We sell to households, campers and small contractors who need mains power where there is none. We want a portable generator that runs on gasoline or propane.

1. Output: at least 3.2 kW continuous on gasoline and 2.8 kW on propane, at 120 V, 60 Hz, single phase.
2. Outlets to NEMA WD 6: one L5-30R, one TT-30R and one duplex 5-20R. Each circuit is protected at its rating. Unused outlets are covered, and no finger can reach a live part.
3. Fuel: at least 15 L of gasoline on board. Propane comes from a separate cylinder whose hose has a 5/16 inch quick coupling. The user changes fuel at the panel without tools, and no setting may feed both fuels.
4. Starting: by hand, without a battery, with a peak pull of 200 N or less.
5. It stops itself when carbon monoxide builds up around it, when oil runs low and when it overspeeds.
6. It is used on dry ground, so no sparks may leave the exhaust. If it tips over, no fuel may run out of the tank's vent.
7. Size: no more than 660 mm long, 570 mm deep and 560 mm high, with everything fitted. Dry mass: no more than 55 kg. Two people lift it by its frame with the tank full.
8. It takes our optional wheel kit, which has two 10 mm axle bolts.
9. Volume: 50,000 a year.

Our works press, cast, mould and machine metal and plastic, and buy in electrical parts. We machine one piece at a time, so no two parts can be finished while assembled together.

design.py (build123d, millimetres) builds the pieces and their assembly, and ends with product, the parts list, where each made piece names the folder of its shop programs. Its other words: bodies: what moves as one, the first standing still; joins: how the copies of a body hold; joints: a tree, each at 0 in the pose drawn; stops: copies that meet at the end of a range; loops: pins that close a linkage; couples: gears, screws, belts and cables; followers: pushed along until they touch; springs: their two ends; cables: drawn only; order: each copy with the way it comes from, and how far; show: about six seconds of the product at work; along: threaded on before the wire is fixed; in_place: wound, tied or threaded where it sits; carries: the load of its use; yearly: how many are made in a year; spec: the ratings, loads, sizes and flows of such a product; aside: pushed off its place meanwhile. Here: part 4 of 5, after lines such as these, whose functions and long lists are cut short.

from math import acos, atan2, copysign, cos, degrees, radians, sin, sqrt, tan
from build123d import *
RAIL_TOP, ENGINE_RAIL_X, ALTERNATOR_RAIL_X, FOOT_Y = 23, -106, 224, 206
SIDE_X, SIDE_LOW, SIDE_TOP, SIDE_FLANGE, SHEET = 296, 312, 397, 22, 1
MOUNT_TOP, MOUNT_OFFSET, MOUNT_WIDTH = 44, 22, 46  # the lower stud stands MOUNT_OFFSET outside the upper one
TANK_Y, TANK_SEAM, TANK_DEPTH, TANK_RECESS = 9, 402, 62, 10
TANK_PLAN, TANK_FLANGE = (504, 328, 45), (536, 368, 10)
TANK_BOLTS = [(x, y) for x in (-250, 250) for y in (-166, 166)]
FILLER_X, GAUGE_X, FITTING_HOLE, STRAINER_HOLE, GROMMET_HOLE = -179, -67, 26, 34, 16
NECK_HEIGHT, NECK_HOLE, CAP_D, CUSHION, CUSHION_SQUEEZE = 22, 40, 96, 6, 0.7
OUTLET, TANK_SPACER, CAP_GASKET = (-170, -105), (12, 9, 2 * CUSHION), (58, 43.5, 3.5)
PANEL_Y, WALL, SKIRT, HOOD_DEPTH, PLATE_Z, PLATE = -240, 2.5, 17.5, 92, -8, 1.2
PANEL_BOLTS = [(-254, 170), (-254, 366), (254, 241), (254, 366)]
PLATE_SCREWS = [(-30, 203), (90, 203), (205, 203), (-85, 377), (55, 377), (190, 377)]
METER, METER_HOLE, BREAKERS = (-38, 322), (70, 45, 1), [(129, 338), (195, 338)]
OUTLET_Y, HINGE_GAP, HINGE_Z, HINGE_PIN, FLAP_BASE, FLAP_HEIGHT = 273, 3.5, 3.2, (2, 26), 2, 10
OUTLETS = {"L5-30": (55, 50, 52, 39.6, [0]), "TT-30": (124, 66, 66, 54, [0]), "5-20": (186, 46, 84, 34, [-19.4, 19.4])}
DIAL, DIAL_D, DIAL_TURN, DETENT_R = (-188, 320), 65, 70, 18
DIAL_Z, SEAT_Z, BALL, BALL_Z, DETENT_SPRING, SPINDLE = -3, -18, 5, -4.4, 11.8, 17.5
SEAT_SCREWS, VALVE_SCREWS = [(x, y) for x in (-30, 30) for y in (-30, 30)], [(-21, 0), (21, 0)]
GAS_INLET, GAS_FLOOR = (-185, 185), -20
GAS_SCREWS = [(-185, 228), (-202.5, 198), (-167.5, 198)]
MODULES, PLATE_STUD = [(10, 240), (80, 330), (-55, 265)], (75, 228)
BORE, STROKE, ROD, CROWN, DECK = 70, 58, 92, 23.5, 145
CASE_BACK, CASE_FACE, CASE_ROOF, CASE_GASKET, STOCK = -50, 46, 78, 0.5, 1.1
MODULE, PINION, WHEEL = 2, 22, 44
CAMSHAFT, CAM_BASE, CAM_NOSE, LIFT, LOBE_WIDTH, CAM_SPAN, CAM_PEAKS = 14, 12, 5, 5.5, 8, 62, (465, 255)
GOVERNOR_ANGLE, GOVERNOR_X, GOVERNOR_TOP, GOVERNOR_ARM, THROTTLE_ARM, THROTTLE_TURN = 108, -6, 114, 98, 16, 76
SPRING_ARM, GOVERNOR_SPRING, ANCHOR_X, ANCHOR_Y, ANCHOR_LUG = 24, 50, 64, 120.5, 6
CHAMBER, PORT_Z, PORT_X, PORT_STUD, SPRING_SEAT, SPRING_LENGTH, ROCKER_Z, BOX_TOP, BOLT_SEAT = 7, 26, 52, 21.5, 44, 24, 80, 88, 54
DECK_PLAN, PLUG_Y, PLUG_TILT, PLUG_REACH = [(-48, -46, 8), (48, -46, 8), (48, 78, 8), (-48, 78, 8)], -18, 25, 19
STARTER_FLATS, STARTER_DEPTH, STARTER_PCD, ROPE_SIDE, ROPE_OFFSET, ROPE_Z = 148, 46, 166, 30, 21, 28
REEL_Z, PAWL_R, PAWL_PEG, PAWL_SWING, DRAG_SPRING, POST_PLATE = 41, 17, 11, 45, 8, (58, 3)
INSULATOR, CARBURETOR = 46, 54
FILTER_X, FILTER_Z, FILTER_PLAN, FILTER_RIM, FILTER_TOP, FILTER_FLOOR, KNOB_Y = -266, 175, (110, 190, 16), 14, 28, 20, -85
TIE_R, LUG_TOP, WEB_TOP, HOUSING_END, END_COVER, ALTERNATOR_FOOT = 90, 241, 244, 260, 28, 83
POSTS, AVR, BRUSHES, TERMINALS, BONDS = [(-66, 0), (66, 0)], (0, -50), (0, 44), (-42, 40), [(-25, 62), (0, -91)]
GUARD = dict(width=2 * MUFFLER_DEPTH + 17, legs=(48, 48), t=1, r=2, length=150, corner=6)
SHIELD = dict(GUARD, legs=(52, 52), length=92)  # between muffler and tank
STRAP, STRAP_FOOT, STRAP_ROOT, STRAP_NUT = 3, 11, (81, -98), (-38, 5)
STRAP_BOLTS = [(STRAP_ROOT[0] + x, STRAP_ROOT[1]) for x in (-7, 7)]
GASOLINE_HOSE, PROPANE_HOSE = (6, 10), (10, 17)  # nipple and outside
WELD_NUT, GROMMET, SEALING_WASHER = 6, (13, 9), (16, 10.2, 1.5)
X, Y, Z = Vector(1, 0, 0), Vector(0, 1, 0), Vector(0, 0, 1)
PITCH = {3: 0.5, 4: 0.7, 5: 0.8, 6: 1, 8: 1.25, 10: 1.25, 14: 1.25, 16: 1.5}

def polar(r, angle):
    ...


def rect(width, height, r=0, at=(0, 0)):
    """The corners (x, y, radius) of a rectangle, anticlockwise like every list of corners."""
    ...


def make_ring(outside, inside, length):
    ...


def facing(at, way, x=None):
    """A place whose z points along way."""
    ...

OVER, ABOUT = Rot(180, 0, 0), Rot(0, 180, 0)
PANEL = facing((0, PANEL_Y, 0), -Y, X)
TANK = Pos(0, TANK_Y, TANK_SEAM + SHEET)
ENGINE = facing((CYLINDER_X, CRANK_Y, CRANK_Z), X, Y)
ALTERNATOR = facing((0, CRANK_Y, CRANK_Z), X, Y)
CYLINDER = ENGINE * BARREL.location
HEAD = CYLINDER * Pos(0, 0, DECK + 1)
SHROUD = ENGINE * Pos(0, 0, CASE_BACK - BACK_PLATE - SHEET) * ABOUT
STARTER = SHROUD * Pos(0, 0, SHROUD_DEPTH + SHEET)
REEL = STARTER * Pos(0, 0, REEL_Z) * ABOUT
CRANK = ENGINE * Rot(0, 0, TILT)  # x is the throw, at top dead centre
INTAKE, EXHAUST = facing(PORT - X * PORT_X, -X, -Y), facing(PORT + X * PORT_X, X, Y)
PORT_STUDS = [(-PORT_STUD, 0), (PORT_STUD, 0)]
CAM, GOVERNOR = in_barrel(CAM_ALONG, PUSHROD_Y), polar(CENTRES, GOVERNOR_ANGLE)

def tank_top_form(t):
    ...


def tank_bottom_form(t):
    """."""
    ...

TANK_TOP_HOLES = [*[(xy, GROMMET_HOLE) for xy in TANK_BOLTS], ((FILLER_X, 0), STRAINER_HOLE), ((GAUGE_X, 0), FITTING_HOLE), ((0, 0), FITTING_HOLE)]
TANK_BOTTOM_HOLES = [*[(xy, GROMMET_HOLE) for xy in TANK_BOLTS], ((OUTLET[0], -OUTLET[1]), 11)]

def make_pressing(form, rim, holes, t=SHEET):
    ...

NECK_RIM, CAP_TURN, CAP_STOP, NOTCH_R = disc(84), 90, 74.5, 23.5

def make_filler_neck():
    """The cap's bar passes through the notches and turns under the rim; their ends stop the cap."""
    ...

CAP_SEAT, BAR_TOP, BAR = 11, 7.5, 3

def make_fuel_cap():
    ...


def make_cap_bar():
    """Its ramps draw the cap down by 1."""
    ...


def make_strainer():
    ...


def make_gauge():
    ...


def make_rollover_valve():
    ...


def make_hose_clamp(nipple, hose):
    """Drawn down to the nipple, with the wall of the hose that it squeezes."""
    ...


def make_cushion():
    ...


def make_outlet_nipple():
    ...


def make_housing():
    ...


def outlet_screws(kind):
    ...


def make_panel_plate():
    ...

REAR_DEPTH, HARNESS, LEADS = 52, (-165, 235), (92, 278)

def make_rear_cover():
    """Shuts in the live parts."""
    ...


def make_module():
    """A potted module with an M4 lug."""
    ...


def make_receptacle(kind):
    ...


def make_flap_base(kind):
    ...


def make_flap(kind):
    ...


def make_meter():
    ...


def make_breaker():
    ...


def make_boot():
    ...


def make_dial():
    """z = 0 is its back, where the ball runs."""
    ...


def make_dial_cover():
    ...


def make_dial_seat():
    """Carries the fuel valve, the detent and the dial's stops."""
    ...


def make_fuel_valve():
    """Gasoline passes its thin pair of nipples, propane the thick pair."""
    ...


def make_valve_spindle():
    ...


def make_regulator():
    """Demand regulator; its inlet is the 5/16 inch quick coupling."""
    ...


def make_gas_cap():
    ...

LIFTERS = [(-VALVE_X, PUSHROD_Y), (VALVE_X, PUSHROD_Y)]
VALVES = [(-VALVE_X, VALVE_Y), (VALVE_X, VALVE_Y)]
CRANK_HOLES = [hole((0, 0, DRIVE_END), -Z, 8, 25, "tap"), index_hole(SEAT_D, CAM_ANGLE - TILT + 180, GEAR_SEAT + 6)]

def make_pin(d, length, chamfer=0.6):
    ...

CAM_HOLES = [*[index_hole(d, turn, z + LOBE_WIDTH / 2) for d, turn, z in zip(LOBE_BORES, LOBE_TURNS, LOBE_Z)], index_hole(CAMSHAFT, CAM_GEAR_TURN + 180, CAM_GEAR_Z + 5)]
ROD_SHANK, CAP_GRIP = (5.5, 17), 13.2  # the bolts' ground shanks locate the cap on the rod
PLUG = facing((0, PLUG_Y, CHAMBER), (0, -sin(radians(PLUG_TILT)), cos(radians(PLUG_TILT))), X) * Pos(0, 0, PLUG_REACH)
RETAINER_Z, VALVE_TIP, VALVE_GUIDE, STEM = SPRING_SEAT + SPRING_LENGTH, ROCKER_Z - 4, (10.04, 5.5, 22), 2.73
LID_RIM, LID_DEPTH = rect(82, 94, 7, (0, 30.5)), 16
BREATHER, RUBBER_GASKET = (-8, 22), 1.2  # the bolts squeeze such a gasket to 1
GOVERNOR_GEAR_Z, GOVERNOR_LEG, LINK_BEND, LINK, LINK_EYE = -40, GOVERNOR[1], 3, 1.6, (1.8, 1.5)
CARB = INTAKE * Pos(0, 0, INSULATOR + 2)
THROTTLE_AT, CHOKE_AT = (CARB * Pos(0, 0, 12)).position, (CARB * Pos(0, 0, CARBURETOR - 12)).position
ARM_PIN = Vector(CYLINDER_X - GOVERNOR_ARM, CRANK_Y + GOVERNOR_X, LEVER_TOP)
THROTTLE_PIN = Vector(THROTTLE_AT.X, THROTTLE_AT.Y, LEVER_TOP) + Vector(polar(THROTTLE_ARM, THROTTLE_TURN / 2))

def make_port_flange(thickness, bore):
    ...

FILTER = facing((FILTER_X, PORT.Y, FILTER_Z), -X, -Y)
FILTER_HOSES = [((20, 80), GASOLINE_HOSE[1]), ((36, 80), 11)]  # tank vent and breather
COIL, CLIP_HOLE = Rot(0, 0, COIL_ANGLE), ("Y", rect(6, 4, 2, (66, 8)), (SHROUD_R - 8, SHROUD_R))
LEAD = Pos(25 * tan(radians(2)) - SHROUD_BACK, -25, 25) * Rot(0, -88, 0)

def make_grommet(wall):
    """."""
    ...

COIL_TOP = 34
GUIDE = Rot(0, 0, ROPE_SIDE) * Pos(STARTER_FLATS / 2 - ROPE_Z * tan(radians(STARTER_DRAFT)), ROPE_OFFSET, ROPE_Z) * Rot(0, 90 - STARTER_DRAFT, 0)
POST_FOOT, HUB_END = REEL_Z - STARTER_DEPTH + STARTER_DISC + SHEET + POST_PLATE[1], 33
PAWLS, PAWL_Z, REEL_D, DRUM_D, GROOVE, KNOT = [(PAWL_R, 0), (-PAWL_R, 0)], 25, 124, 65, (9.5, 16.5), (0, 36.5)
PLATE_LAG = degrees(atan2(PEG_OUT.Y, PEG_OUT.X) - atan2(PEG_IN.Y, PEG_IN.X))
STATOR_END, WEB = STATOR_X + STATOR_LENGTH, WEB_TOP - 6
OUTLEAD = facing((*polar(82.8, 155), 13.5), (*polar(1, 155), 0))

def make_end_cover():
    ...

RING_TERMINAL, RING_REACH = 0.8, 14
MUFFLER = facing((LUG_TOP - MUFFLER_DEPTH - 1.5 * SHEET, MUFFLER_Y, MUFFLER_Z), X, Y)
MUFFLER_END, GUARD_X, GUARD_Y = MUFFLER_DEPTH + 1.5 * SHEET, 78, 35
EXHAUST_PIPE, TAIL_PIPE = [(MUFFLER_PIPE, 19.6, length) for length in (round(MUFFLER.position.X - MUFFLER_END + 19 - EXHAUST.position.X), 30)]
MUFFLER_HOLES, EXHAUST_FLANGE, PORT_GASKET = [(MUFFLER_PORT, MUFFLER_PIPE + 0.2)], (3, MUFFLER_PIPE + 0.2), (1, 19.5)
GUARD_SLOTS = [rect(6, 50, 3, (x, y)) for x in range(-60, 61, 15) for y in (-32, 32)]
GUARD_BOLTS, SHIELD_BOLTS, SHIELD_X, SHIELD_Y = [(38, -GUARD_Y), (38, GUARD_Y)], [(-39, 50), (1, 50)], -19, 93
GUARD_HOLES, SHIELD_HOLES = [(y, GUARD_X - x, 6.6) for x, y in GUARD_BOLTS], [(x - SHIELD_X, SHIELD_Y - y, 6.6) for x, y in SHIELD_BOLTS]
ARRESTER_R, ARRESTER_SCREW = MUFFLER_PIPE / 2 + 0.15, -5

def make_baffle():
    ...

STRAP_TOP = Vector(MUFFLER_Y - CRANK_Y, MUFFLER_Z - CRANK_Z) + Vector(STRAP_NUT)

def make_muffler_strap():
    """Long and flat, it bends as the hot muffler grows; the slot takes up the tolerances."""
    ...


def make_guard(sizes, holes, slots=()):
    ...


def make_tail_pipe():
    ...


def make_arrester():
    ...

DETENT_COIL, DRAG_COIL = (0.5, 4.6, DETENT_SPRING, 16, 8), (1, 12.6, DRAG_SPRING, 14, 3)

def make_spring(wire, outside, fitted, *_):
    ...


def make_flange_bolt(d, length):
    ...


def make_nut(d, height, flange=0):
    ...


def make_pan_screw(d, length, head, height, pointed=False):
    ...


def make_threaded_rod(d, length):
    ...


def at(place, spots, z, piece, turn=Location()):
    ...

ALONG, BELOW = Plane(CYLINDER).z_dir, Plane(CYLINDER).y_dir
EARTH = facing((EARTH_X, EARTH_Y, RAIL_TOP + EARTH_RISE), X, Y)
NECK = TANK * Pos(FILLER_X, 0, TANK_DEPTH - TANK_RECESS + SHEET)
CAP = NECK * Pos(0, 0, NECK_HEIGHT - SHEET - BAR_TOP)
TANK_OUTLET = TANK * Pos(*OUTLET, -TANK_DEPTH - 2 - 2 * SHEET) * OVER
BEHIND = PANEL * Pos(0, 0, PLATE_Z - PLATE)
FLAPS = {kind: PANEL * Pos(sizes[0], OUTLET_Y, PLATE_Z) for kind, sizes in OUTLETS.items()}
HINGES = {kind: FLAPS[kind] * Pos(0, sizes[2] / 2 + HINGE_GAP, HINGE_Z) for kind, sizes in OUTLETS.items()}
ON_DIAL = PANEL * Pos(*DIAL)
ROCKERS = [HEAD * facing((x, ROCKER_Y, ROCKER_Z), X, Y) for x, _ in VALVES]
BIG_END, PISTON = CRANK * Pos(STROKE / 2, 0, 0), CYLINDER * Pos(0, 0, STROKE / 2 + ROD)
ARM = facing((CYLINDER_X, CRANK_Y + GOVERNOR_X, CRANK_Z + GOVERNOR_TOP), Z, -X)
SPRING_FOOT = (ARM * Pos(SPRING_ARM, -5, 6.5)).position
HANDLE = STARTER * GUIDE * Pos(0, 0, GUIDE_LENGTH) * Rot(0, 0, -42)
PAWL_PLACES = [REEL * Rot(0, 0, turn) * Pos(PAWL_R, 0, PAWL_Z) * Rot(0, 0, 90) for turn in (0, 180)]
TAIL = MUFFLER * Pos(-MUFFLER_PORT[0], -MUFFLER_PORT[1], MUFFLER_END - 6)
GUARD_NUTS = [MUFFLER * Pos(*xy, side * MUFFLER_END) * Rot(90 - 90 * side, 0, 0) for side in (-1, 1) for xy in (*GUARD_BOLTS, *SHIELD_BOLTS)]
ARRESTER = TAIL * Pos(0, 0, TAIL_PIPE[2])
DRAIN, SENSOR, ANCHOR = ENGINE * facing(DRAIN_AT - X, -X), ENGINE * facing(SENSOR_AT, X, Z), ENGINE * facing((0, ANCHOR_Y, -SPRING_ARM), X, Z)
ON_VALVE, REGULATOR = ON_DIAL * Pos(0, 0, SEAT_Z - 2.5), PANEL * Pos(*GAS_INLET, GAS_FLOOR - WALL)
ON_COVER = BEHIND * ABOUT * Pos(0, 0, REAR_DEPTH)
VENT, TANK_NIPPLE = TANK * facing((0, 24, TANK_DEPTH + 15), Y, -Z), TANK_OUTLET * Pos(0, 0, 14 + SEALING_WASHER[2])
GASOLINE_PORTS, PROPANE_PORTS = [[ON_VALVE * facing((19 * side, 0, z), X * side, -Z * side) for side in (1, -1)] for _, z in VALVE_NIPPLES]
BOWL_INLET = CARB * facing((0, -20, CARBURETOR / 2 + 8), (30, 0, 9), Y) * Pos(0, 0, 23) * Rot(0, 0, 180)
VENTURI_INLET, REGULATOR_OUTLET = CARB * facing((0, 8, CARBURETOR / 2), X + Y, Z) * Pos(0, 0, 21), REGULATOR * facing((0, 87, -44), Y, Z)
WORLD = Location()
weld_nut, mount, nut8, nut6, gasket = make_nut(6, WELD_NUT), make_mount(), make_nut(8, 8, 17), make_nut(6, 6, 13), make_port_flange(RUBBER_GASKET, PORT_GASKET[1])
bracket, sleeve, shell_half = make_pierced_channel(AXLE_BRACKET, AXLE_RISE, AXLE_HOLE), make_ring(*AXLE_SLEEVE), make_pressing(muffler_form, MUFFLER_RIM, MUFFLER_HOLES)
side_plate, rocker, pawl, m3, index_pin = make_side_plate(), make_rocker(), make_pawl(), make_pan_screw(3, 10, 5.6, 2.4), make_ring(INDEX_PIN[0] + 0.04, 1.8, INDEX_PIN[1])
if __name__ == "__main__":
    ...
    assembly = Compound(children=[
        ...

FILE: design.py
        *at(ALTERNATOR, BONDS, WEB_TOP + RING_TERMINAL, make_flange_bolt(5, 6)),  # Earthing screw
        ALTERNATOR * Pos(0, 0, WEB) * OUTLEAD * make_grommet(4.7),  # Harness grommet-1

        ALTERNATOR * Pos(0, 0, HOUSING_END) * make_end_cover(),  # End cover-1
        *at(ALTERNATOR, POSTS, HOUSING_END + END_COVER, make_flange_bolt(5, 12)),  # End cover bolt

        EXHAUST * make_port_flange(*PORT_GASKET),  # Exhaust gasket-1
        EXHAUST * Pos(0, 0, 1) * make_port_flange(*EXHAUST_FLANGE),  # Exhaust flange-1
        *at(EXHAUST, PORT_STUDS, 1 + EXHAUST_FLANGE[0], make_flange_bolt(6, 14)),  # Exhaust bolt
        EXHAUST * Pos(0, 0, 1) * make_ring(*EXHAUST_PIPE),  # Exhaust pipe-1
        *[MUFFLER * turn * Pos(0, 0, 1.5 * SHEET) * shell_half for turn in (ABOUT, Rot(0, 0, 180))],  # Muffler shell
        MUFFLER * Pos(0, 0, -SHEET / 2) * make_baffle(),  # Baffle-1
        TAIL * make_tail_pipe(),  # Tail pipe-1
        ARRESTER * make_arrester(),  # Spark arrester-1
        ARRESTER * facing((ARRESTER_R + 0.8, 0, ARRESTER_SCREW), X) * make_pan_screw(3.5, 6.5, 6.6, 2.9, True),  # Arrester screw-1
        MUFFLER * Pos(*STRAP_NUT, MUFFLER_END) * make_nut(8, 8),  # Strap nut-1
        ALTERNATOR * Pos(0, 0, WEB + STRAP_FOOT) * make_muffler_strap(),  # Muffler strap-1
        *at(ALTERNATOR, STRAP_BOLTS, WEB + STRAP_FOOT + STRAP, make_flange_bolt(6, 16)),  # Strap bolt
        ALTERNATOR * Pos(STRAP_TOP) * Pos(0, 0, WEB + STRAP_FOOT + STRAP) * make_flange_bolt(8, 10),  # Muffler bolt-1
        *[place * weld_nut for place in GUARD_NUTS],  # Guard nut
        MUFFLER * facing((GUARD_X, 0, 0), -X, Y) * make_guard(GUARD, GUARD_HOLES, GUARD_SLOTS),  # Muffler guard-1
        MUFFLER * facing((SHIELD_X, SHIELD_Y, 0), -Y, X) * make_guard(SHIELD, SHIELD_HOLES),  # Heat shield-1
        *[place * Pos(0, 0, WELD_NUT + GUARD["t"]) * make_flange_bolt(6, 6) for place in GUARD_NUTS],  # Guard bolt

        TANK * make_pressing(tank_top_form, rect(*TANK_FLANGE), TANK_TOP_HOLES),  # Tank top-1
        TANK * Pos(0, 0, -2 * SHEET) * OVER * make_pressing(tank_bottom_form, rect(*TANK_FLANGE), TANK_BOTTOM_HOLES),  # Tank bottom-1
        NECK * make_filler_neck(),  # Filler neck-1
        TANK_OUTLET * make_nut(10, 8),  # Outlet nut-1
        TANK_OUTLET * Pos(0, 0, 8 + SEALING_WASHER[2]) * make_outlet_nipple(),  # Outlet nipple-1
        NECK * Pos(0, 0, -SHEET) * make_strainer(),  # Strainer-1
        CAP * make_fuel_cap(),  # Fuel cap-1
        NECK * Pos(0, 0, NECK_HEIGHT) * make_ring(*CAP_GASKET),  # Cap gasket-1
        CAP * Pos(0, 0, BAR_TOP - BAR) * make_cap_bar(),  # Cap bar-1
        CAP * Pos(0, 0, BAR_TOP - BAR) * OVER * make_pan_screw(4.2, 13, 8, 3.5, True),  # Cap screw-1
        TANK * Pos(GAUGE_X, 0, TANK_DEPTH) * make_gauge(),  # Fuel gauge-1
        TANK * Pos(0, 0, TANK_DEPTH) * make_rollover_valve(),  # Rollover valve-1
        *[place * make_hose_clamp(*GASOLINE_HOSE) for place in (VENT, TANK_NIPPLE, *GASOLINE_PORTS, BOWL_INLET)],  # Hose clamp
        *[place * make_hose_clamp(*PROPANE_HOSE) for place in (*PROPANE_PORTS, REGULATOR_OUTLET, VENTURI_INLET)],  # Gas hose clamp
        *[c for turn in (WORLD, OVER) for c in at(TANK, TANK_BOLTS, -SHEET, make_cushion(), turn)],  # Tank cushion
        *at(TANK, TANK_BOLTS, -SHEET - CUSHION, make_ring(*TANK_SPACER)),  # Tank spacer
        *at(TANK, TANK_BOLTS, CUSHION - SHEET, make_ring(25, 6.5, 2)),  # Tank washer
        *at(TANK, TANK_BOLTS, CUSHION - SHEET + 2, make_flange_bolt(6, 22)),  # Tank bolt

        PANEL * make_housing(),  # Panel housing-1
        *at(PANEL, PANEL_BOLTS, -9, make_flange_bolt(6, 18)),  # Panel bolt
        BEHIND * make_panel_plate(),  # Panel plate-1
        BEHIND * Pos(*PLATE_STUD) * make_threaded_rod(4, 10),  # Earth stud-1
        BEHIND * Pos(*PLATE_STUD) * OVER * make_nut(4, 4.6, 9),  # Earth lock nut-1
        BEHIND * ABOUT * make_rear_cover(),  # Rear cover-1
        *at(ON_COVER, (HARNESS, LEADS), 0, make_grommet(2)),  # Cover grommet
        *at(BEHIND, PLATE_SCREWS, -2, make_pan_screw(3.5, 11, 6.6, 2.9, True), OVER),  # Plate screw
        BEHIND * Pos(*MODULES[0], 2 - REAR_DEPTH) * make_module(),  # Overspeed module-1
        BEHIND * Pos(*MODULES[1], 2 - REAR_DEPTH) * make_module(),  # CO module-1
        BEHIND * Pos(*MODULES[2], 2 - REAR_DEPTH) * make_module(),  # Solenoid controller-1
        *at(BEHIND * Pos(0, 23), MODULES, -REAR_DEPTH, make_pan_screw(4, 10, 8, 3.1), OVER),  # Module screw
        PANEL * Pos(*METER, PLATE_Z) * make_meter(),  # Meter-1
        BEHIND * Pos(*BREAKERS[0]) * make_breaker(),  # Breaker 30 A-1
        BEHIND * Pos(*BREAKERS[1]) * make_breaker(),  # Breaker 20 A-1
        *at(PANEL, BREAKERS, PLATE_Z, make_ring(14, 10, 4)),  # Breaker nut
        *at(PANEL, BREAKERS, PLATE_Z, make_boot()),  # Breaker boot
        FLAPS["L5-30"] * Pos(0, 0, -PLATE) * make_receptacle("L5-30"),  # Locking receptacle-1
        FLAPS["TT-30"] * Pos(0, 0, -PLATE) * make_receptacle("TT-30"),  # Trailer receptacle-1
        FLAPS["5-20"] * Pos(0, 0, -PLATE) * make_receptacle("5-20"),  # Duplex receptacle-1
        FLAPS["L5-30"] * make_flap_base("L5-30"),  # Locking flap base-1
        FLAPS["TT-30"] * make_flap_base("TT-30"),  # Trailer flap base-1
        FLAPS["5-20"] * make_flap_base("5-20"),  # Duplex flap base-1
        FLAPS["L5-30"] * Pos(0, 0, FLAP_BASE) * make_flap("L5-30"),  # Locking flap-1
        FLAPS["TT-30"] * Pos(0, 0, FLAP_BASE) * make_flap("TT-30"),  # Trailer flap-1
        FLAPS["5-20"] * Pos(0, 0, FLAP_BASE) * make_flap("5-20"),  # Duplex flap-1
        *[place * facing((-HINGE_PIN[1] / 2, 0, 0), X) * make_pin(*HINGE_PIN, 0.2) for place in HINGES.values()],  # Hinge pin
        *[FLAPS[kind] * Pos(*xy, FLAP_BASE) * m3 for kind in OUTLETS for xy in outlet_screws(kind)],  # Receptacle screw
        ON_VALVE * make_dial_seat(),  # Dial seat-1
        *at(ON_VALVE, SEAT_SCREWS, 0, make_pan_screw(4.2, 13, 8, 3.5, True), OVER),  # Seat screw
        ON_VALVE * make_fuel_valve(),  # Fuel valve-1
        ON_VALVE * make_valve_spindle(),  # Valve spindle-1
        *at(ON_DIAL, VALVE_SCREWS, SEAT_Z, make_pan_screw(4, 8, 8, 3.1)),  # Fuel valve screw
        ON_DIAL * Pos(0, DETENT_R, SEAT_Z) * make_spring(*DETENT_COIL),  # Detent spring-1
        ON_DIAL * Pos(0, DETENT_R, BALL_Z) * Sphere(BALL / 2),  # Detent ball-1
        ON_DIAL * Pos(0, 0, DIAL_Z) * make_dial(),  # Dial-1
        ON_DIAL * Pos(0, 0, DIAL_Z + 3) * make_pan_screw(4, 12, 8, 3.1),  # Dial screw-1
        ON_DIAL * Pos(0, 0, DIAL_Z + 22) * make_dial_cover(),  # Dial cover-1
        REGULATOR * make_regulator(),  # Gas regulator-1
        *at(PANEL, GAS_SCREWS, GAS_FLOOR, make_pan_screw(5, 16, 9.5, 3.7)),  # Regulator screw
        PANEL * Pos(*GAS_INLET, 4) * ABOUT * make_gas_cap(),  # Gas cap-1
    ])


# ---------------------------------------------------------------- Product

def made(material, finish, *names):
    return {name: {"folder": name.lower().replace(" ", "_"), "material": material, "finish": finish} for name in names}


def bought(what, *names, **more):
    return {name: {"bought": what, **more} for name in names}


def thread(male, d, z0, z1, xy=(0, 0), pitch=None):
    return {"male": male, "d": d, "pitch": pitch or PITCH[d], "from": [*xy, z0], "to": [*xy, z1]}


def bolts(d, length, *names, kind="flange bolt"):
    return bought(f"{kind} M{d}x{length}", *names, material="steel", finish="zinc steel", threads=[thread(True, d, 0, -length)])


def nuts(what, d, height, *names, pitch=None):
    return bought(what, *names, material="steel", finish="zinc steel", threads=[thread(False, d, 0, height, pitch=pitch)])


def each(name, count, first=1):
    return [f"{name}-{k}" for k in range(first, first + count)]


def copies(*names):
    return [copy for name in names for copy in (name if isinstance(name, list) else [name if name[-1].isdigit() or name[0] == "@" else name + "-1"])]


def join(kind, host, *names):
    return [[copy, *copies(host), kind] for copy in copies(*names)]


def put(way, travel, *names, **more):
    return {"put": copies(*names), "from": way, "travel": travel, **more}


def lead(path, *names):
    return {"put": copies(*names), "path": path}


def group(name, first, *steps):
    return {"group": name, "steps": [{"put": copies(first)}, *steps]}


def joint(name, kind, on, place, axis, span=None, **more):
    return {"name": name, "type": kind, "on": on, "moves": name, "at": spot(place), "axis": axis, **({"range": span} if span else {}), **more}


def spot(place, *xyz):
    return place if isinstance(place, Vector) else (place * Pos(*xyz or (0, 0, 0))).position


def cable(d, finish, *points):
    """Each point is a place and the way the cable runs there, and its body if that moves."""
    return {"d": d, "finish": finish, "through": [[*(body or ["frame"]), place, way] for place, way, *body in points]}


def hose(d, start, end, *between):
    """From nipple to nipple."""
    return cable(d, RUBBER, (spot(start), Plane(start).z_dir), *between, (spot(end), -Plane(end).z_dir))


def wire(colour, start, end, d=3.5, leaves=Y, arrives=-Y):
    """Behind the panel plate, from terminal to terminal."""
    return cable(d, colour + " plastic", (spot(BEHIND, *start), leaves), (spot(BEHIND, *end), arrives))


def harness(colour, start, end, d=3.5):
    """From the terminal block, out of the end housing and in through the rear cover."""
    return cable(d, colour + " plastic", (spot(ALTERNATOR, TERMINALS[0] - 16, TERMINALS[1], WEB_TOP + start), -Y), *SHEATH,
                 (spot(BEHIND, -HARNESS[0], HARNESS[1] + 15, 8 - REAR_DEPTH), Z), (spot(BEHIND, *end), Z - Y * 0.2))


def terminal(kind, k):
    """0 live, 1 earth, 2 neutral."""
    return OUTLETS[kind][0] + 10 * (k - 1), OUTLET_Y, -31


def blade(breaker, side):
    return BREAKERS[breaker][0], BREAKERS[breaker][1] + 8 * side, -41


BLACK, YELLOW, ALLOY, STEEL, ZINC = "black paint", "#f2b705 paint", "aluminium", "steel", "zinc steel"
PLASTIC, RUBBER, DC01, S235 = "#26272a plastic", "black rubber", "steel DC01", "mild steel S235"
PULL = Vector(-0.72, -0.58, 0.38).normalized()
ROPE_R, ROPE_PULL, TAKE_UP = 42, 1200, 13
FILTER_INLETS = [FILTER * ABOUT * Pos(*xy, FILTER_FLOOR - 6) for xy, _ in FILTER_HOSES]
LOCKED, SERRATED = "patch-locked flange bolt", "serrated flange bolt"
LEAVES = ALTERNATOR * Pos(0, 0, WEB) * OUTLEAD
SHEATH = [(spot(LEAVES), Plane(LEAVES).z_dir), (spot(ON_COVER, *HARNESS, 0), -Y)]
FLAP_NAMES = dict(zip(OUTLETS, ("Locking", "Trailer", "Duplex")))
FLAP_OPEN = {"L5-30": 140, "TT-30": 140, "5-20": 126}  # over the last 20 degrees the rubber bends on its stop
CARB_UNIT, GOVERNOR_UNIT = copies("Carburetor", "Throttle", "Choke lever"), copies("Governor axle", "Governor gear", "Governor sleeve")
PIN_WAYS = [spot(shaft) - spot(shaft, *way) for shaft, holes in ((CRANK, CRANK_HOLES[1:]), (ENGINE, CAM_HOLES)) for _, way, *_ in holes]
SIDES, LOBES = ("intake", "exhaust"), copies("Intake cam lobe", "Cam lobe")

product = {
    "name": "Dual fuel portable generator, 3,650 W",
    "yearly": 50000,
    "pieces": {
        **made(S235, BLACK, "Left hoop", "Right hoop", "Tie tube", "Axle sleeve", "Tab", "Post plate"),
        **made(DC01, BLACK, "Engine rail", "Alternator rail", "Side plate", "Back rail", "Tank rail", "Axle bracket", "Earth tab", "Label plate", "Starter housing", "Panel plate"),
        **made(S235, BLACK, "Exhaust pipe", "Tail pipe", "Exhaust flange"),
        **made(DC01, BLACK, "Muffler shell", "Baffle", "Muffler guard", "Heat shield"),
        **made(DC01, YELLOW, "Tank top", "Tank bottom", "Filler neck", "Fan cover"),
        **made(DC01, ZINC, "Base strap", "Air guide", "Rocker cover", "Back plate", "Starter cup", "Friction plate", "Stator sleeve"),
        **made(S235, ZINC, "Tank spacer", "Filter collar", "Governor shaft", "Throttle link", "Muffler strap"),
        **made("aluminium A356", ALLOY, "Crankcase", "Case cover", "Head", "End housing"),
        **made("aluminium A356", ALLOY, "Piston"),
        **made("zinc", "zinc", "Cap bar"),
        **made("aluminium A380", ALLOY, "Connecting rod", "Rod cap"),
        **made("cast iron", "cast iron", "Liner", "Flywheel"),
        **made("steel C45", STEEL, "Crankshaft", "Camshaft"),
        **made("case-hardening steel 16MnCr5", STEEL, "Wrist pin", "Lifter", "Pushrod", "Rocker shaft"),
        **made("cold-heading steel C10C", BLACK, "Starter post"),
        **made("cold-heading steel C10C", STEEL, "Retainer"),
        **made("sintered steel", STEEL, "Timing pinion", "Cam gear", "Governor drive gear", "Intake cam lobe", "Cam lobe", "Rocker", "Valve guide", "Valve seat", "Pawl", "Governor arm"),
        **made("spring steel", STEEL, "Valve spring", "Drag spring"),
        **made("stainless steel 304", "stainless steel", "Governor spring", "Detent spring", "Head gasket"),
        **made("copper", "copper", "Exhaust gasket"),
        **made("card", "grey card", "Case gasket"),  # oil-proof gasket fibre
        **made("foam", RUBBER, "Cap gasket"),  # closed-cell NBR sponge, squeezed from 3.5 to 2.5
        **made("rubber NBR", RUBBER, "Tank cushion"),
        **made("rubber FKM", RUBBER, "Rocker cover gasket", "Intake gasket"),
        **made("rubber EPDM", RUBBER, "Foot", "Gas cap", "Breaker boot"),
        **made("foam", "dark grey foam", "Filter element"),
        **made("bakelite", PLASTIC, "Insulator"),
        **made("PP V0", PLASTIC, "Panel housing", "Rear cover", *[f"{name} flap base" for name in FLAP_NAMES.values()]),
        **made("rubber NBR", PLASTIC, *[f"{name} flap" for name in FLAP_NAMES.values()]),
        **made("PP", PLASTIC, "Filter base", "Filter cover", "Starter handle"),
        **made("PA6", PLASTIC, "Fuel cap", "Dial seat", "Rope guide"),
        **made("PA6", "#f2b705 plastic", "Dial", "Dial cover"),
        **made("PA6-GF30", "white plastic", "Fan", "Reel"),
        **made("PA6-GF30 V0", "#f2b705 plastic", "End cover"),
        **bought("bonded rubber engine mount, 45 degrees, M8", "Mount", finish=RUBBER, material="steel", grams=150,
                 threads=[thread(True, 8, MOUNT_TOP - RAIL_TOP + 34, MOUNT_TOP - RAIL_TOP + 5), thread(True, 8, 0, -14, (0, -MOUNT_OFFSET))]),
        **bought("BEARING 6205", "Main bearing outer", "Main bearing inner"),
        **bought("BEARING 6204", "Rotor bearing outer", "Rotor bearing inner"),
        **bought("shaft seal 25 x 41.25 x 6", "Oil seal", material="rubber NBR", finish=RUBBER),
        **bought("shaft seal 6 x 11 x 4", "Governor seal", material="rubber NBR", finish=RUBBER),
        **bought("valve stem seal 5.5", "Stem seal", material="rubber FKM", finish=RUBBER),
        **bought("push-in breather check valve", "Breather", material="rubber FKM", finish=RUBBER),
        **bought("sealing washer DIN 7603 10 x 16", "Sealing washer", material="copper", finish="copper"),

        # Dipstick, oil sensor, gauge and rollover valve come with their O-rings, which aren't drawn
        **bought("oil filler plug M16x1.5 with dipstick and O-ring", "Dipstick", material="PA6", finish="#f2b705 plastic", threads=[thread(True, 16, 0, -12)]),
        **bought("low-oil sensor M14x1.25 with O-ring", "Oil sensor", material="brass", finish="brass", grams=45, threads=[thread(True, 14, 0, -14)]),
        **bought("piston ring 70 x 1.45", "Piston ring", material="cast iron", finish="blackened steel", flexible=True),
        **bought("oil ring's side rail 70 x 0.5", "Oil rail", material="spring steel", finish="chrome", flexible=True),
        **bought("oil ring's expander 70 x 1.45", "Oil expander", material="stainless spring steel 301", finish="steel", flexible=True),  # a corrugated strip that lets the oil through; drawn plain
        **bought("valve collet half for a 5.5 stem, single groove", "Collet", material="steel", finish=STEEL),
        **bought("fitted connecting-rod bolt M5x28, ground 5.5 shank, class 12.9", "Rod bolt", material="steel", finish="blackened steel", threads=[thread(True, 5, -ROD_SHANK[1], -28)]),
        **bought("spring pin ISO 8752 3x6", "Index pin", material="spring steel", finish="blackened steel"),
        **bought("circlip DIN 472 18 x 1", "Circlip", material="spring steel", finish="blackened steel", flexible=True),
        **bought("push-on retaining clip 12", "Guide clip", material="spring steel", finish="blackened steel", flexible=True),
        **bought("spring pin ISO 8752 2x12", "Stop pin", material="spring steel", finish="blackened steel"),
        **bought("spring pin ISO 8752 5x14", "Drive pin", material="spring steel", finish="blackened steel"),
        **bought("hinge pin 2 x 26, knurled at both ends", "Hinge pin", material="stainless steel", finish="stainless steel"),
        **{name: {"bought": f"rubber grommet 9 x 13, groove {wall}", "material": "rubber NBR", "finish": RUBBER} for name, wall in (("Lead grommet", 1), ("Cover grommet", 2), ("Harness grommet", 4.7))},
        **bought("poppet valve 24 x 5.5 x 70, hardened and ground", "Valve", material="steel", finish=STEEL),
        **bought("spark plug F6RTC", "Spark plug", material="steel", finish="white ceramic", grams=50, threads=[thread(True, 14, 0, -PLUG_REACH)]),
        **bought("flyweight governor with gear, 22 teeth", "Governor gear", "Governor sleeve", material="PA6", finish="white plastic"),
        **bought("flyweight governor with gear, 22 teeth", "Governor axle", material="steel", finish=STEEL),
        **bought("eye bolt M4x25", "Speed screw", material="steel", finish=ZINC, threads=[thread(True, 4, 0, -25)]),
        **bought("dual fuel carburetor, 19 mm, with 12 V solenoid", "Carburetor", "Throttle", material="aluminium", finish=ALLOY),
        **bought("dual fuel carburetor, 19 mm, with 12 V solenoid", "Choke lever", material="PA6", finish="grey plastic"),
        **bought("wing knob with M6x24 stud", "Thumb screw", material="PA6", finish=PLASTIC, threads=[thread(True, 6, 0, -24)]),
        **bought("parallel key 4 x 5 x 16", "Flywheel key", material="steel", finish=STEEL),
        **bought("ignition magnet with pole shoes", "Magnet", material="steel", finish="blackened steel"),
        **bought("magneto ignition coil with lead and plug cap", "Ignition coil", material="steel", finish=PLASTIC),
        **bought("spiral rewind spring 6 x 0.5", "Rewind spring", material="spring steel", finish=STEEL, flexible=True),
        **bought("wound two-pole rotor 95 x 130 with fan and slip rings", "Rotor", material="steel", finish=STEEL, grams=5600),
        **bought("wound stator 160 x 130, 120 V 60 Hz 3650 W", "Stator", material="steel", finish="copper", grams=9800),
        **bought("potted automatic voltage regulator", "Voltage regulator", material="PBT", finish=PLASTIC, grams=110),
        **bought("carbon brush holder with brushes", "Brush holder", material="PBT", finish="white plastic", grams=25),
        **bought("terminal block, 3 ways, 40 A", "Terminal block", material="PBT", finish=PLASTIC, grams=35),
        **bought("crimp ring terminal M5", "Ring terminal", material="copper", finish="tin"),
        **bought("spark arrester screen for 22 mm pipe", "Spark arrester", material="stainless steel", finish="stainless steel"),
        **bought("fuel outlet nipple M10x1.25", "Outlet nipple", material="brass", finish="brass", threads=[thread(True, 10, 0, -10)]),
        **bought("mesh fuel strainer", "Strainer", material="PA6", finish="white plastic"),
        **bought("push-in float gauge with seal", "Fuel gauge", material="PA6", finish="#c0281e plastic"),
        **bought("push-in rollover vent valve with seal", "Rollover valve", material="PA6", finish=PLASTIC),
        **{name: {"bought": f"spring hose clip {d}", "material": "spring steel", "finish": ZINC} for name, (_, d) in (("Hose clamp", GASOLINE_HOSE), ("Gas hose clamp", PROPANE_HOSE))},
        **bought("washer 6.5 x 25 x 2", "Tank washer", material="steel", finish=ZINC),
        **{name: {"bought": what, "material": "PBT", "finish": PLASTIC, "grams": 45, "threads": [thread(False, 4, 0, 8, (0, 23))]} for name, what in (
            ("Overspeed module", "potted over-voltage and frequency module"), ("Solenoid controller", "potted fuel solenoid controller, 120 V in, 12 V out"), ("CO module", "carbon monoxide shutdown module"))},
        **bought("snap-in panel meter for volts, hertz and hours, 120 V", "Meter", material="PC", finish="grey plastic", grams=70),
        **{f"Breaker {amps} A": {"bought": f"push-button thermal circuit breaker 125 V {amps} A", "material": "PBT", "finish": PLASTIC, "grams": 25, "threads": [thread(True, 10, 0, 9, pitch=1)]} for amps in (30, 20)},
        **{f"{name} receptacle": {"bought": f"panel receptacle NEMA {kind}R 125 V", "material": "PBT", "finish": PLASTIC, "grams": 100,
                                  "threads": [thread(False, 3, 0, -8, xy) for xy in outlet_screws(kind)]} for kind, name in FLAP_NAMES.items()},
        **bought("three-position gasoline and propane selector valve with stop switch", "Fuel valve", material="zinc", finish=ALLOY, threads=[thread(False, 4, 0, -7, xy) for xy in VALVE_SCREWS]),
        **bought("three-position gasoline and propane selector valve with stop switch", "Valve spindle", material="brass", finish="brass", threads=[thread(False, 4, SPINDLE, SPINDLE - 12)]),
        **bought("propane demand regulator", "Gas regulator", material="aluminium", finish=ALLOY, grams=420,
                 threads=[thread(False, 5, 0, -16, (x - GAS_INLET[0], y - GAS_INLET[1])) for x, y in GAS_SCREWS]),
        **bought("double-end stud M6x145", "Intake stud", material="steel", finish=ZINC, threads=[thread(True, 6, 0, -20), thread(True, 6, -133, -145)]),
        **bolts(5, 12, "End cover bolt", kind=LOCKED), **bolts(5, 30, "Block bolt", kind=LOCKED), **bolts(6, 10, "Reel bolt", kind=LOCKED),
        **bolts(6, 12, "Rocker cover bolt", "Back plate bolt", kind=LOCKED), **bolts(6, 18, "Panel bolt", kind=LOCKED),
        **bolts(5, 6, "Earthing screw", kind=SERRATED), **bolts(6, 6, "Guard bolt", kind=SERRATED), **bolts(6, 8, "Starter bolt", kind=SERRATED),
        **bolts(6, 10, "Fan cover bolt", "Air guide bolt", kind=SERRATED), **bolts(6, 14, "Exhaust bolt", kind=SERRATED),
        **bolts(6, 16, "Strap bolt", kind=SERRATED), **bolts(8, 10, "Muffler bolt", kind=SERRATED),
        **nuts("weld nut M8", 8, 8, "Strap nut"), **nuts("flange lock nut M4", 4, 4.6, "Pinch nut"),
        **bolts(6, 22, "Tank bolt"), **bolts(6, 28, "Earth bolt"), **bolts(6, 35, "Coil bolt"), **bolts(6, 175, "Stator bolt"), **bolts(8, 22, "Case bolt"),
        **bolts(8, 32, "Base bolt"), **bolts(8, 70, "Head bolt"), **bolts(8, 255, "Rotor bolt", kind="class 10.9 flange bolt"), **bolts(10, 15, "Drain bolt"),
        **bolts(4, 12, "Dial screw", kind="patch-locked pan screw"), **bolts(5, 12, "Magnet screw", kind="patch-locked pan screw"),
        **nuts("serrated flange lock nut M6", 6, 6, "Earth nut", "Filter nut"), **nuts("flange lock nut M8", 8, 8, "Mount nut", "Base nut"),
        **nuts("flange lock nut M14x1.5", 14, 12, "Flywheel nut", pitch=1.5), **nuts("weld nut M10x1.25", 10, 8, "Outlet nut"),
        **nuts("weld nut M6", 6, WELD_NUT, "Guard nut", "Tank nut", "Panel nut", "Back plate nut"),
        **nuts("knurled neck nut M10x1", 10, 4, "Breaker nut", pitch=1), **nuts("serrated flange lock nut M4", 4, 4.6, "Earth lock nut"),
        **bought("weld stud M4x10", "Earth stud", material="steel", finish=ZINC, threads=[thread(True, 4, 0, -10)]),
        **{name: {"bought": size} for name, size in {
            "Foot screw": "ISO7045 M6x16", "Foot nut": "ISO7040 M6", "Wing nut": "DIN315 M6", "Dowel": "ISO2338 6x14", "Pinch bolt": "ISO4762 M4x16", "Governor washer": "ISO7089 M6",
            "Shaft clip": "DIN6799 6", "Adjuster": "ISO4026 M5x16", "Adjuster nut": "ISO4035 M5", "Speed nut": "ISO4032 M4",
            "Filter insert": "INSERT M6x8", "Clinch nut": "CLINCH M6", "Flywheel washer": "ISO7089 M14", "Arrester screw": "TAPPING 3.5x6.5",
            "Cap screw": "TAPPING 4.2x13", "Plate screw": "TAPPING 3.5x11", "Module screw": "ISO7045 M4x10", "Receptacle screw": "ISO7045 M3x10", "Seat screw": "TAPPING 4.2x13",
            "Fuel valve screw": "ISO7045 M4x8", "Detent ball": "BALL 5", "Regulator screw": "ISO7045 M5x16"}.items()},
    },
    "bodies": {
        "frame": copies("Left hoop"),
        "crank": copies("Crankshaft", "Index pin-1", "Timing pinion", "Governor drive gear", each("Main bearing inner", 2), "Flywheel key", "Flywheel", "Magnet", "Magnet screw", "Drive pin",
                        "Flywheel washer", "Fan", "Starter cup", "Flywheel nut", "Rotor", "Rotor bolt", "Rotor bearing inner"),
        "rod": copies("Connecting rod", "Rod cap", each("Rod bolt", 2)),
        "piston": copies("Piston", "Wrist pin", each("Circlip", 2), each("Piston ring", 2), each("Oil rail", 2), "Oil expander"),
        "camshaft": copies("Camshaft", "Cam gear", LOBES, each("Index pin", 3, 2)),
        **{f"{side} {body}": [f"{name}-{k}" for name in names] for k, side in enumerate(SIDES, 1) for body, names in (
            ("lifter", ("Lifter",)), ("pushrod", ("Pushrod",)), ("rocker", ("Rocker", "Adjuster", "Adjuster nut")))},
        **{f"{side} valve": [f"Valve-{k}", f"Retainer-{k}", f"Collet-{k}", f"Collet-{k + 2}"] for k, side in enumerate(SIDES, 1)},
        "flyweights": copies("Governor gear"), "sleeve": copies("Governor sleeve"), "governor": copies("Governor shaft", "Governor arm", "Pinch bolt", "Pinch nut", "Stop pin", "Governor washer"),
        "link": copies("Throttle link"), "throttle": copies("Throttle"), "choke": copies("Choke lever"),
        "reel": copies("Reel"), "ratchet": copies("Friction plate"), "pawl 1": ["Pawl-1"], "pawl 2": ["Pawl-2"], "pull": copies("Starter handle"),
        "dial": copies("Dial", "Dial cover", "Dial screw", "Valve spindle"), "detent": copies("Detent ball"),
        "cap": copies("Fuel cap", "Cap gasket", "Cap bar", "Cap screw"),
        **{f"{name.lower()} flap": copies(f"{name} flap") for name in FLAP_NAMES.values()},
    },
    "joins": [
        # MIG welds on the frame and the pipes; spot, seam and projection welds on sheet
        *join("weld", "Left hoop", "Right hoop", "Engine rail", "Side plate-1", "Back rail", each("Tab", 2), each("Axle bracket", 2)),
        *join("weld", "Right hoop", "Alternator rail", "Side plate-2", "Back rail", each("Tab", 2, 3), "Label plate"),
        *join("weld", "Side plate-1", "Tie tube", each("Tank rail", 2)), *join("weld", "Side plate-2", "Tie tube", each("Tank rail", 2)),
        *join("weld", "Tank rail-1", "Tank nut-1", "Tank nut-3"), *join("weld", "Tank rail-2", "Tank nut-2", "Tank nut-4"),
        *[[f"Panel nut-{k}", f"Tab-{k}", "weld"] for k in range(1, 5)], *join("weld", "Back plate", each("Back plate nut", 7)),
        *join("weld", "Axle bracket-1", "Axle sleeve-1"), *join("weld", "Axle bracket-2", "Axle sleeve-2"), *join("weld", "Alternator rail", "Earth tab"),
        *join("weld", "Tank top", "Tank bottom", "Filler neck"), *join("weld", "Tank bottom", "Outlet nut"), *join("weld", "Post plate", "Starter housing", "Starter post"),
        *join("weld", "Panel plate", "Earth stud"),
        *join("weld", "Baffle", each("Muffler shell", 2)), *join("weld", "Exhaust pipe", "Exhaust flange", "Muffler shell-1"),
        *join("weld", "Muffler shell-1", each("Guard nut", 4)), *join("weld", "Muffler shell-2", each("Guard nut", 4, 5), "Tail pipe", "Strap nut"),
        *join("overmould", "Liner", "Crankcase"), *join("press", "Crankcase", each("Dowel", 4), "Main bearing outer-1", "Oil seal-1", "Governor axle", "Governor seal"),
        *join("press", "Case cover", "Main bearing outer-2", "Oil seal-2"), *join("press", "End housing", "Rotor bearing outer"), *join("press", "Rotor", "Rotor bearing inner"),
        *join("press", "Crankshaft", "Timing pinion", "Governor drive gear", each("Main bearing inner", 2), "Index pin-1"), *join("press", "Camshaft", "Cam gear", LOBES, each("Index pin", 3, 2)),
        *join("press", "Head", each("Valve guide", 2), each("Valve seat", 2), "Rocker shaft"), *join("press", "Valve guide-1", "Stem seal"),
        *join("press", "Flywheel", "Drive pin"), *join("press", "Governor shaft", "Stop pin"), *join("clamp", "Governor shaft", "Governor arm"), *join("press", "Gas regulator", "Gas cap"),
        *join("press", "Fan cover", each("Clinch nut", 3)), *join("press", "Filter base", "Filter insert"),  # the nuts clinch, the knurled insert is melted in
        *join("snap", "Tank top", "Fuel gauge", "Rollover valve"), *join("snap", "Panel plate", "Meter"), *join("snap", "Dial", "Dial cover"),
        *join("press", "Breaker nut-1", "Breaker boot-1"), *join("press", "Breaker nut-2", "Breaker boot-2"),
        *[[f"Hinge pin-{k}", f"{name} flap base-1", "press"] for k, name in enumerate(FLAP_NAMES.values(), 1)],
        *join("clamp", "Rollover valve", "Hose clamp-1"), *join("clamp", "Outlet nipple", "Hose clamp-2"), *join("clamp", "Carburetor", "Hose clamp-5", "Gas hose clamp-4"),
        *join("clamp", "Fuel valve", each("Hose clamp", 2, 3), each("Gas hose clamp", 2)), *join("clamp", "Gas regulator", "Gas hose clamp-3"),
        *join("clamp", "Rope guide", "Guide clip"), *join("rests", "Tank top", "Strainer"),
    ],
    "joints": [
        joint("crank", "hinge", "frame", ENGINE, X),
        joint("rod", "hinge", "crank", BIG_END, X),
        joint("piston", "slide", "frame", PISTON, ALONG, [-STROKE, 0]),
        joint("camshaft", "hinge", "frame", ENGINE * Pos(*CAM), X),
        *[j for side, rocker, lifter, valve in zip(SIDES, ROCKERS, LIFTERS, VALVES) for j in (
            joint(f"{side} lifter", "slide", "frame", spot(CYLINDER, *lifter, CASE_ROOF + 9), ALONG, [0, LIFT]),
            joint(f"{side} pushrod", "slide", "frame", spot(HEAD, *lifter, 3), ALONG, [0, LIFT]),
            joint(f"{side} rocker", "hinge", "frame", rocker, X, [0, 13]),
            joint(f"{side} valve", "slide", "frame", spot(HEAD, *valve, SPRING_SEAT), -ALONG, [0, LIFT + 0.5]))],
        joint("flyweights", "hinge", "frame", ENGINE * Pos(*GOVERNOR, GOVERNOR_GEAR_Z), X),
        joint("governor", "hinge", "frame", ARM, Z, [0, 11.4], holds_by="load"),
        joint("sleeve", "slide", "frame", ENGINE * Pos(*GOVERNOR, -18), X, [0, 3.2]),
        joint("link", "hinge", "governor", ARM_PIN, Z),
        joint("throttle", "hinge", "frame", THROTTLE_AT, Z, [-THROTTLE_TURN, 0]),
        joint("choke", "hinge", "frame", CHOKE_AT, Z, [0, 75], holds_by=copies("Carburetor", "Choke lever")),
        joint("pull", "slide", "frame", HANDLE, PULL, [0, ROPE_PULL], slack=True),
        joint("reel", "hinge", "frame", REEL, X, [0, degrees(ROPE_PULL / ROPE_R)]),
        joint("ratchet", "hinge", "reel", REEL * Pos(0, 0, HUB_END), X, [PLATE_LAG, 0], holds_by=copies("Drag spring", "Friction plate")),
        *[joint(f"pawl {k}", "hinge", "reel", place, X, [-PAWL_SWING, 0]) for k, place in enumerate(PAWL_PLACES, 1)],
        joint("dial", "hinge", "frame", ON_DIAL, -Y, [-DIAL_TURN, DIAL_TURN], holds_by=copies("Detent ball", "Dial")),
        joint("detent", "slide", "frame", spot(ON_DIAL, 0, DETENT_R, BALL_Z), -Y, [-1.3, 0]),
        joint("cap", "hinge", "frame", CAP, Z, [0, CAP_TURN], holds_by=copies("Cap gasket", "Filler neck")),  # at its far stop it lifts off
        *[joint(f"{name.lower()} flap", "hinge", "frame", HINGES[kind], -X, [0, FLAP_OPEN[kind]], holds_by="hand") for kind, name in FLAP_NAMES.items()],
    ],
    "stops": [
        *[{"joint": "dial", "at": side * DIAL_TURN, "between": copies("Dial", "Dial seat")} for side in (-1, 1)],
        *[{"joint": "cap", "at": angle, "between": copies("Fuel cap", "Filler neck")} for angle in (0, CAP_TURN)],
        *[{"joint": f"pawl {k}", "at": -PAWL_SWING, "between": [f"Pawl-{k}", "Reel-1"]} for k in (1, 2)],
    ],
    "loops": [
        {"between": ["rod", "piston"], "at": spot(PISTON), "axis": X},
        {"between": ["link", "throttle"], "at": THROTTLE_PIN, "axis": Z},
        *[{"between": ["ratchet", f"pawl {k}"], "type": "slot", "at": spot(place, PAWL_PEG, 0, 8.5), "axis": X, "along": spot(place, PAWL_PEG, 0, 0) - spot(REEL, 0, 0, PAWL_Z)}
          for k, place in enumerate(PAWL_PLACES, 1)],
    ],
    "couples": [
        {"follows": "camshaft", "drive": "crank", "ratio": -PINION / WHEEL, "between": copies("Cam gear", "Timing pinion")},
        {"follows": "flyweights", "drive": "crank", "ratio": -WHEEL / PINION, "between": copies("Governor gear", "Governor drive gear")},
        {"follows": "reel", "drive": "pull", "ratio": degrees(1 / ROPE_R), "cable": True},
    ],
    "followers": [
        *[f for k, side in enumerate(SIDES, 1) for f in (
            {"joint": f"{side} lifter", "between": [f"Lifter-{k}", LOBES[k - 1]], "toward": -1},
            {"joint": f"{side} pushrod", "between": [f"Pushrod-{k}", f"Lifter-{k}"], "toward": -1},
            {"joint": f"{side} rocker", "between": [f"Rocker-{k}", f"Pushrod-{k}"], "toward": -1},
            {"joint": f"{side} valve", "between": [f"Valve-{k}", f"Adjuster-{k}"], "toward": -1})],
        {"joint": "sleeve", "between": copies("Governor sleeve", "Governor shaft"), "toward": 1},
        {"joint": "detent", "between": copies("Detent ball", "Dial"), "toward": 1},
    ],
    "springs": [
        *[{"copy": f"Valve spring-{k}", "from": ["frame", spot(HEAD, *xy, SPRING_SEAT)], "to": [f"{side} valve", spot(HEAD, *xy, RETAINER_Z)]}
          for k, (side, xy) in enumerate(zip(SIDES, VALVES), 1)],
        {"copy": "Governor spring-1", "from": ["governor", SPRING_FOOT], "to": ["frame", SPRING_FOOT + Y * GOVERNOR_SPRING]},
        {"copy": "Rewind spring-1", "from": ["frame", spot(REEL, -6, 0, 4)], "to": ["reel", spot(REEL, DRUM_D / 2 - 1, 0, 4)]},
        {"copy": "Detent spring-1", "from": ["frame", spot(ON_DIAL, 0, DETENT_R, SEAT_Z)], "to": ["detent", spot(ON_DIAL, 0, DETENT_R, SEAT_Z + DETENT_SPRING)]},
    ],
    "cables": [
        # Vent hose and breather, to the air filter
        hose(FILTER_HOSES[0][1], VENT, FILTER_INLETS[0], (Vector(0, 135, 477), Y - Z * 0.2), (Vector(0, 243, 400), -Z), (Vector(-60, 225, 345), -X - Y * 0.2), (Vector(-190, 160, 275), -X - Z * 0.5)),
        hose(FILTER_HOSES[1][1], HEAD * Pos(*BREATHER, BOX_TOP + 8 + LID_DEPTH), FILTER_INLETS[1], (Vector(-125, 222, 275), -X - Y * 0.3)),
        # Gasoline: tank, valve, float bowl
        hose(GASOLINE_HOSE[1], TANK_NIPPLE, GASOLINE_PORTS[0], (Vector(-150, -150, 300), Z * 0.3 - Y)),
        hose(GASOLINE_HOSE[1], GASOLINE_PORTS[1], BOWL_INLET, (Vector(-230, -150, 308), Y - Z * 0.3), (Vector(-217, -71, 284), Y - Z * 0.35), (Vector(-217, 54, 240), Y - Z * 0.45)),
        # Propane: regulator, valve, venturi. The hose from the cylinder, with its first-stage regulator, isn't drawn
        hose(PROPANE_HOSE[1], REGULATOR_OUTLET, PROPANE_PORTS[0]),
        hose(PROPANE_HOSE[1], PROPANE_PORTS[1], VENTURI_INLET, (Vector(-205, -120, 305), Y - Z * 0.3), (Vector(-203, 5, 270), Y - Z * 0.15), (Vector(-203, 80, 261), Y - Z * 0.2)),
        # Starter rope
        cable(4, "white fabric", (spot(REEL, *polar(ROPE_R, 60), REEL_Z - ROPE_Z), -Y, "reel"), (spot(STARTER * GUIDE), Plane(HANDLE).z_dir), (spot(HANDLE, 0, 0, 5), Plane(HANDLE).z_dir, "pull")),
        # Ignition: high-tension lead, and the two stop wires to the dial's switch
        cable(7, RUBBER, (spot(SHROUD * COIL, 104, 6, COIL_TOP - 9), Y), (spot(SHROUD * LEAD), Y), (Vector(-158, 101, 165), Z), (Vector(-158, 101, 255), Z), (Vector(-135, 116, 318), X + Z * 0.5), (Vector(-85, 152, 322), X),
              (spot(HEAD * PLUG, 0, 0, 54), -Plane(HEAD * PLUG).z_dir)),

        *[cable(2, "black plastic", (spot(SHROUD * COIL, 104, 9, COIL_TOP - 9 + d), Y), (spot(SHROUD * LEAD, d, 3, 0), Y), (Vector(d - 164, 98, 170), Z), (Vector(d - 160, 96, 250), Z), (Vector(d - 150, -60, 285), -Y),
                (spot(ON_VALVE, 3 * d, 0, -36), -Y)) for d in (-1, 1)],
        # Low oil, carbon monoxide and overspeed each short the coil as that switch does; a second contact of the dial tells the solenoid's controller the fuel
        *[cable(1.6, "yellow plastic", (spot(SENSOR, 2 * d, 0, 16), Y), (Vector(-122, 122 + d, 112), Z * 0.5 - X), (spot(SHROUD * LEAD, d, -3, 0), -Y), (spot(SHROUD * COIL, 104, 11, COIL_TOP - 9 + d), -Y))
          for d in (-1, 1)],
        *[cable(1.6, "black plastic", (spot(BEHIND, x - 22, y + d, 16 - REAR_DEPTH), -X), (spot(BEHIND, -80, LEADS[1] + 3 * k + d, -26), -X),
                (spot(ON_COVER, LEADS[0] + 2 * k - 3, LEADS[1] + d, 0), Y), (spot(ON_VALVE, 3 * d, 6 * (k // 2), -36), -Y)) for k, (x, y) in enumerate(MODULES) for d in (-1, 1)],
        # Stator to terminal block; its 2 A exciter winding to the regulator, and the regulator to the brushes
        *[cable(3.5, colour, (spot(ALTERNATOR, *polar(58, 205), STATOR_END + 26), X), (spot(ALTERNATOR, TERMINALS[0] + x, TERMINALS[1] - 10, WEB_TOP + 12), Z)) for x, colour in ((-8, "red plastic"), (8, "white plastic"))],
        *[cable(2, "blue plastic", (spot(ALTERNATOR, *polar(58, 335), STATOR_END + 26), X), (spot(ALTERNATOR, x, AVR[1] + 16, WEB_TOP + 12), -Z)) for x in (24, 30)],
        *[cable(2, "red plastic", (spot(ALTERNATOR, x, AVR[1] + 16, WEB_TOP + 18), Z), (spot(ALTERNATOR, x / 2, BRUSHES[1], WEB_TOP + 18), Y * -x)) for x in (-22, 22)],
        # The regulator senses the output at the terminal block
        *[cable(1.6, colour, (spot(ALTERNATOR, TERMINALS[0] + x, TERMINALS[1] - 10, WEB_TOP + 20), -Z), (spot(ALTERNATOR, x / 2 - 30, AVR[1] + 16, WEB_TOP + 12), -Z)) for x, colour in ((-8, "red plastic"), (8, "white plastic"))],
        # Live through the 30 A breaker to all receptacles, and on through the 20 A one to the duplex; neutral back; earth to the frame's stud
        cable(GROMMET[1] + 0.5, "black plastic", *SHEATH),
        harness("red", 6, blade(0, 1)), harness("white", 12, terminal("5-20", 2)), harness("green", 18, terminal("5-20", 1)),
        wire("red", blade(0, -1), terminal("TT-30", 0), leaves=-Z), wire("red", terminal("TT-30", 0), terminal("L5-30", 0)),
        wire("red", blade(0, -1), blade(1, 1), leaves=X, arrives=X), wire("red", blade(1, -1), terminal("5-20", 0), leaves=-Z),
        *[wire(colour, terminal(a, k), terminal(b, k)) for k, colour in ((1, "green"), (2, "white")) for a, b in (("5-20", "TT-30"), ("TT-30", "L5-30"))],
        # Meter and modules, each with its own fuse inside, are fed from ahead of the breaker, so that they work when it has tripped
        *[wire(colour, source, (x + shift, y, z), 1.6, leaves=Y * 0.3 - X, arrives=way) for colour, source, shift in (("red", blade(0, 1), 0), ("white", terminal("L5-30", 2), 10))
          for x, y, z, way in ((*METER, PLATE - 22, -Y), *[(*xy, 20 - REAR_DEPTH, Y) for xy in MODULES])],
        wire("green", terminal("L5-30", 1), (*PLATE_STUD, -10)),
        cable(3.5, "green plastic", (spot(ALTERNATOR, TERMINALS[0], TERMINALS[1] + 10, WEB_TOP + 18), Z), (spot(ALTERNATOR * Pos(*BONDS[0]), -RING_REACH, 0, WEB_TOP + 2), Y)),
        # The controller's two leads to the carburetor's solenoid, which is open without current and shuts the jet on propane and at stop
        *[cable(1.6, "black plastic", (spot(BEHIND, MODULES[2][0] - 22, MODULES[2][1] + d, 12 - REAR_DEPTH), -X), (spot(ON_COVER, LEADS[0] + 3, LEADS[1] + d, 0), Y),
                (Vector(-170, -40, 280 + d), Y), (Vector(-180 + d, 100, 235), -Z), (Vector(-186 + d, 100, 150), -Z), (spot(CARB, 34, -95, CARBURETOR / 2 + d), Y - Z)) for d in (-1, 1)],
        cable(3.5, "green plastic", (spot(ALTERNATOR * Pos(*BONDS[1]), -RING_REACH, 0, WEB_TOP + 2), -Y), (Vector(250, -66, 50), X - Z), (spot(EARTH, -6, 0, 2), Y)),
    ],
    "order": [
        {"put": ["Left hoop-1"]}, put(X, 20, "Right hoop"), put(Z, 40, "Engine rail", "Alternator rail"), put(Z, 30, "Earth tab"),
        put(-X, 40, "Side plate-1"), put(X, 20, "Tie tube", each("Tank rail", 2)), put(X, 40, "Side plate-2"), put(Y, 60, "Back rail"), put(-Z, 20, each("Tank nut", 4)),
        lead([X * 25, -Y * 40], each("Tab", 2)), lead([-X * 25, -Y * 40], each("Tab", 2, 3)), put(Y, 15, each("Panel nut", 4)),
        put(-Z, 60, each("Axle bracket", 2)), put(Z, 30, each("Axle sleeve", 2)), put(-X, 20, "Label plate"),
        put(Z, 25, each("Foot screw", 4)), put(-Z, 25, each("Foot", 4)), put(-Z, 25, each("Foot nut", 4)),
        put(-X, 35, "Earth bolt"), put(X, 35, "Earth nut"), put(X, 30, "Wing nut"), put(Z, 30, each("Mount", 4)), put(-Z, 25, each("Mount nut", 4)),
        group("crankshaft", "Crankshaft", put(PIN_WAYS[0], 60, "Index pin-1"), put(X, 85, "Timing pinion"), put(-X, 100, "Governor drive gear")),
        group("piston", "Piston", *[{"put": copies(rings), "in_place": "opened"} for rings in ("Oil expander", each("Oil rail", 2), each("Piston ring", 2))],
              put(-ALONG, 45, "Connecting rod"), put(X, 70, "Wrist pin"),
              put(-X, 12, "Circlip-1"), put(X, 12, "Circlip-2")),
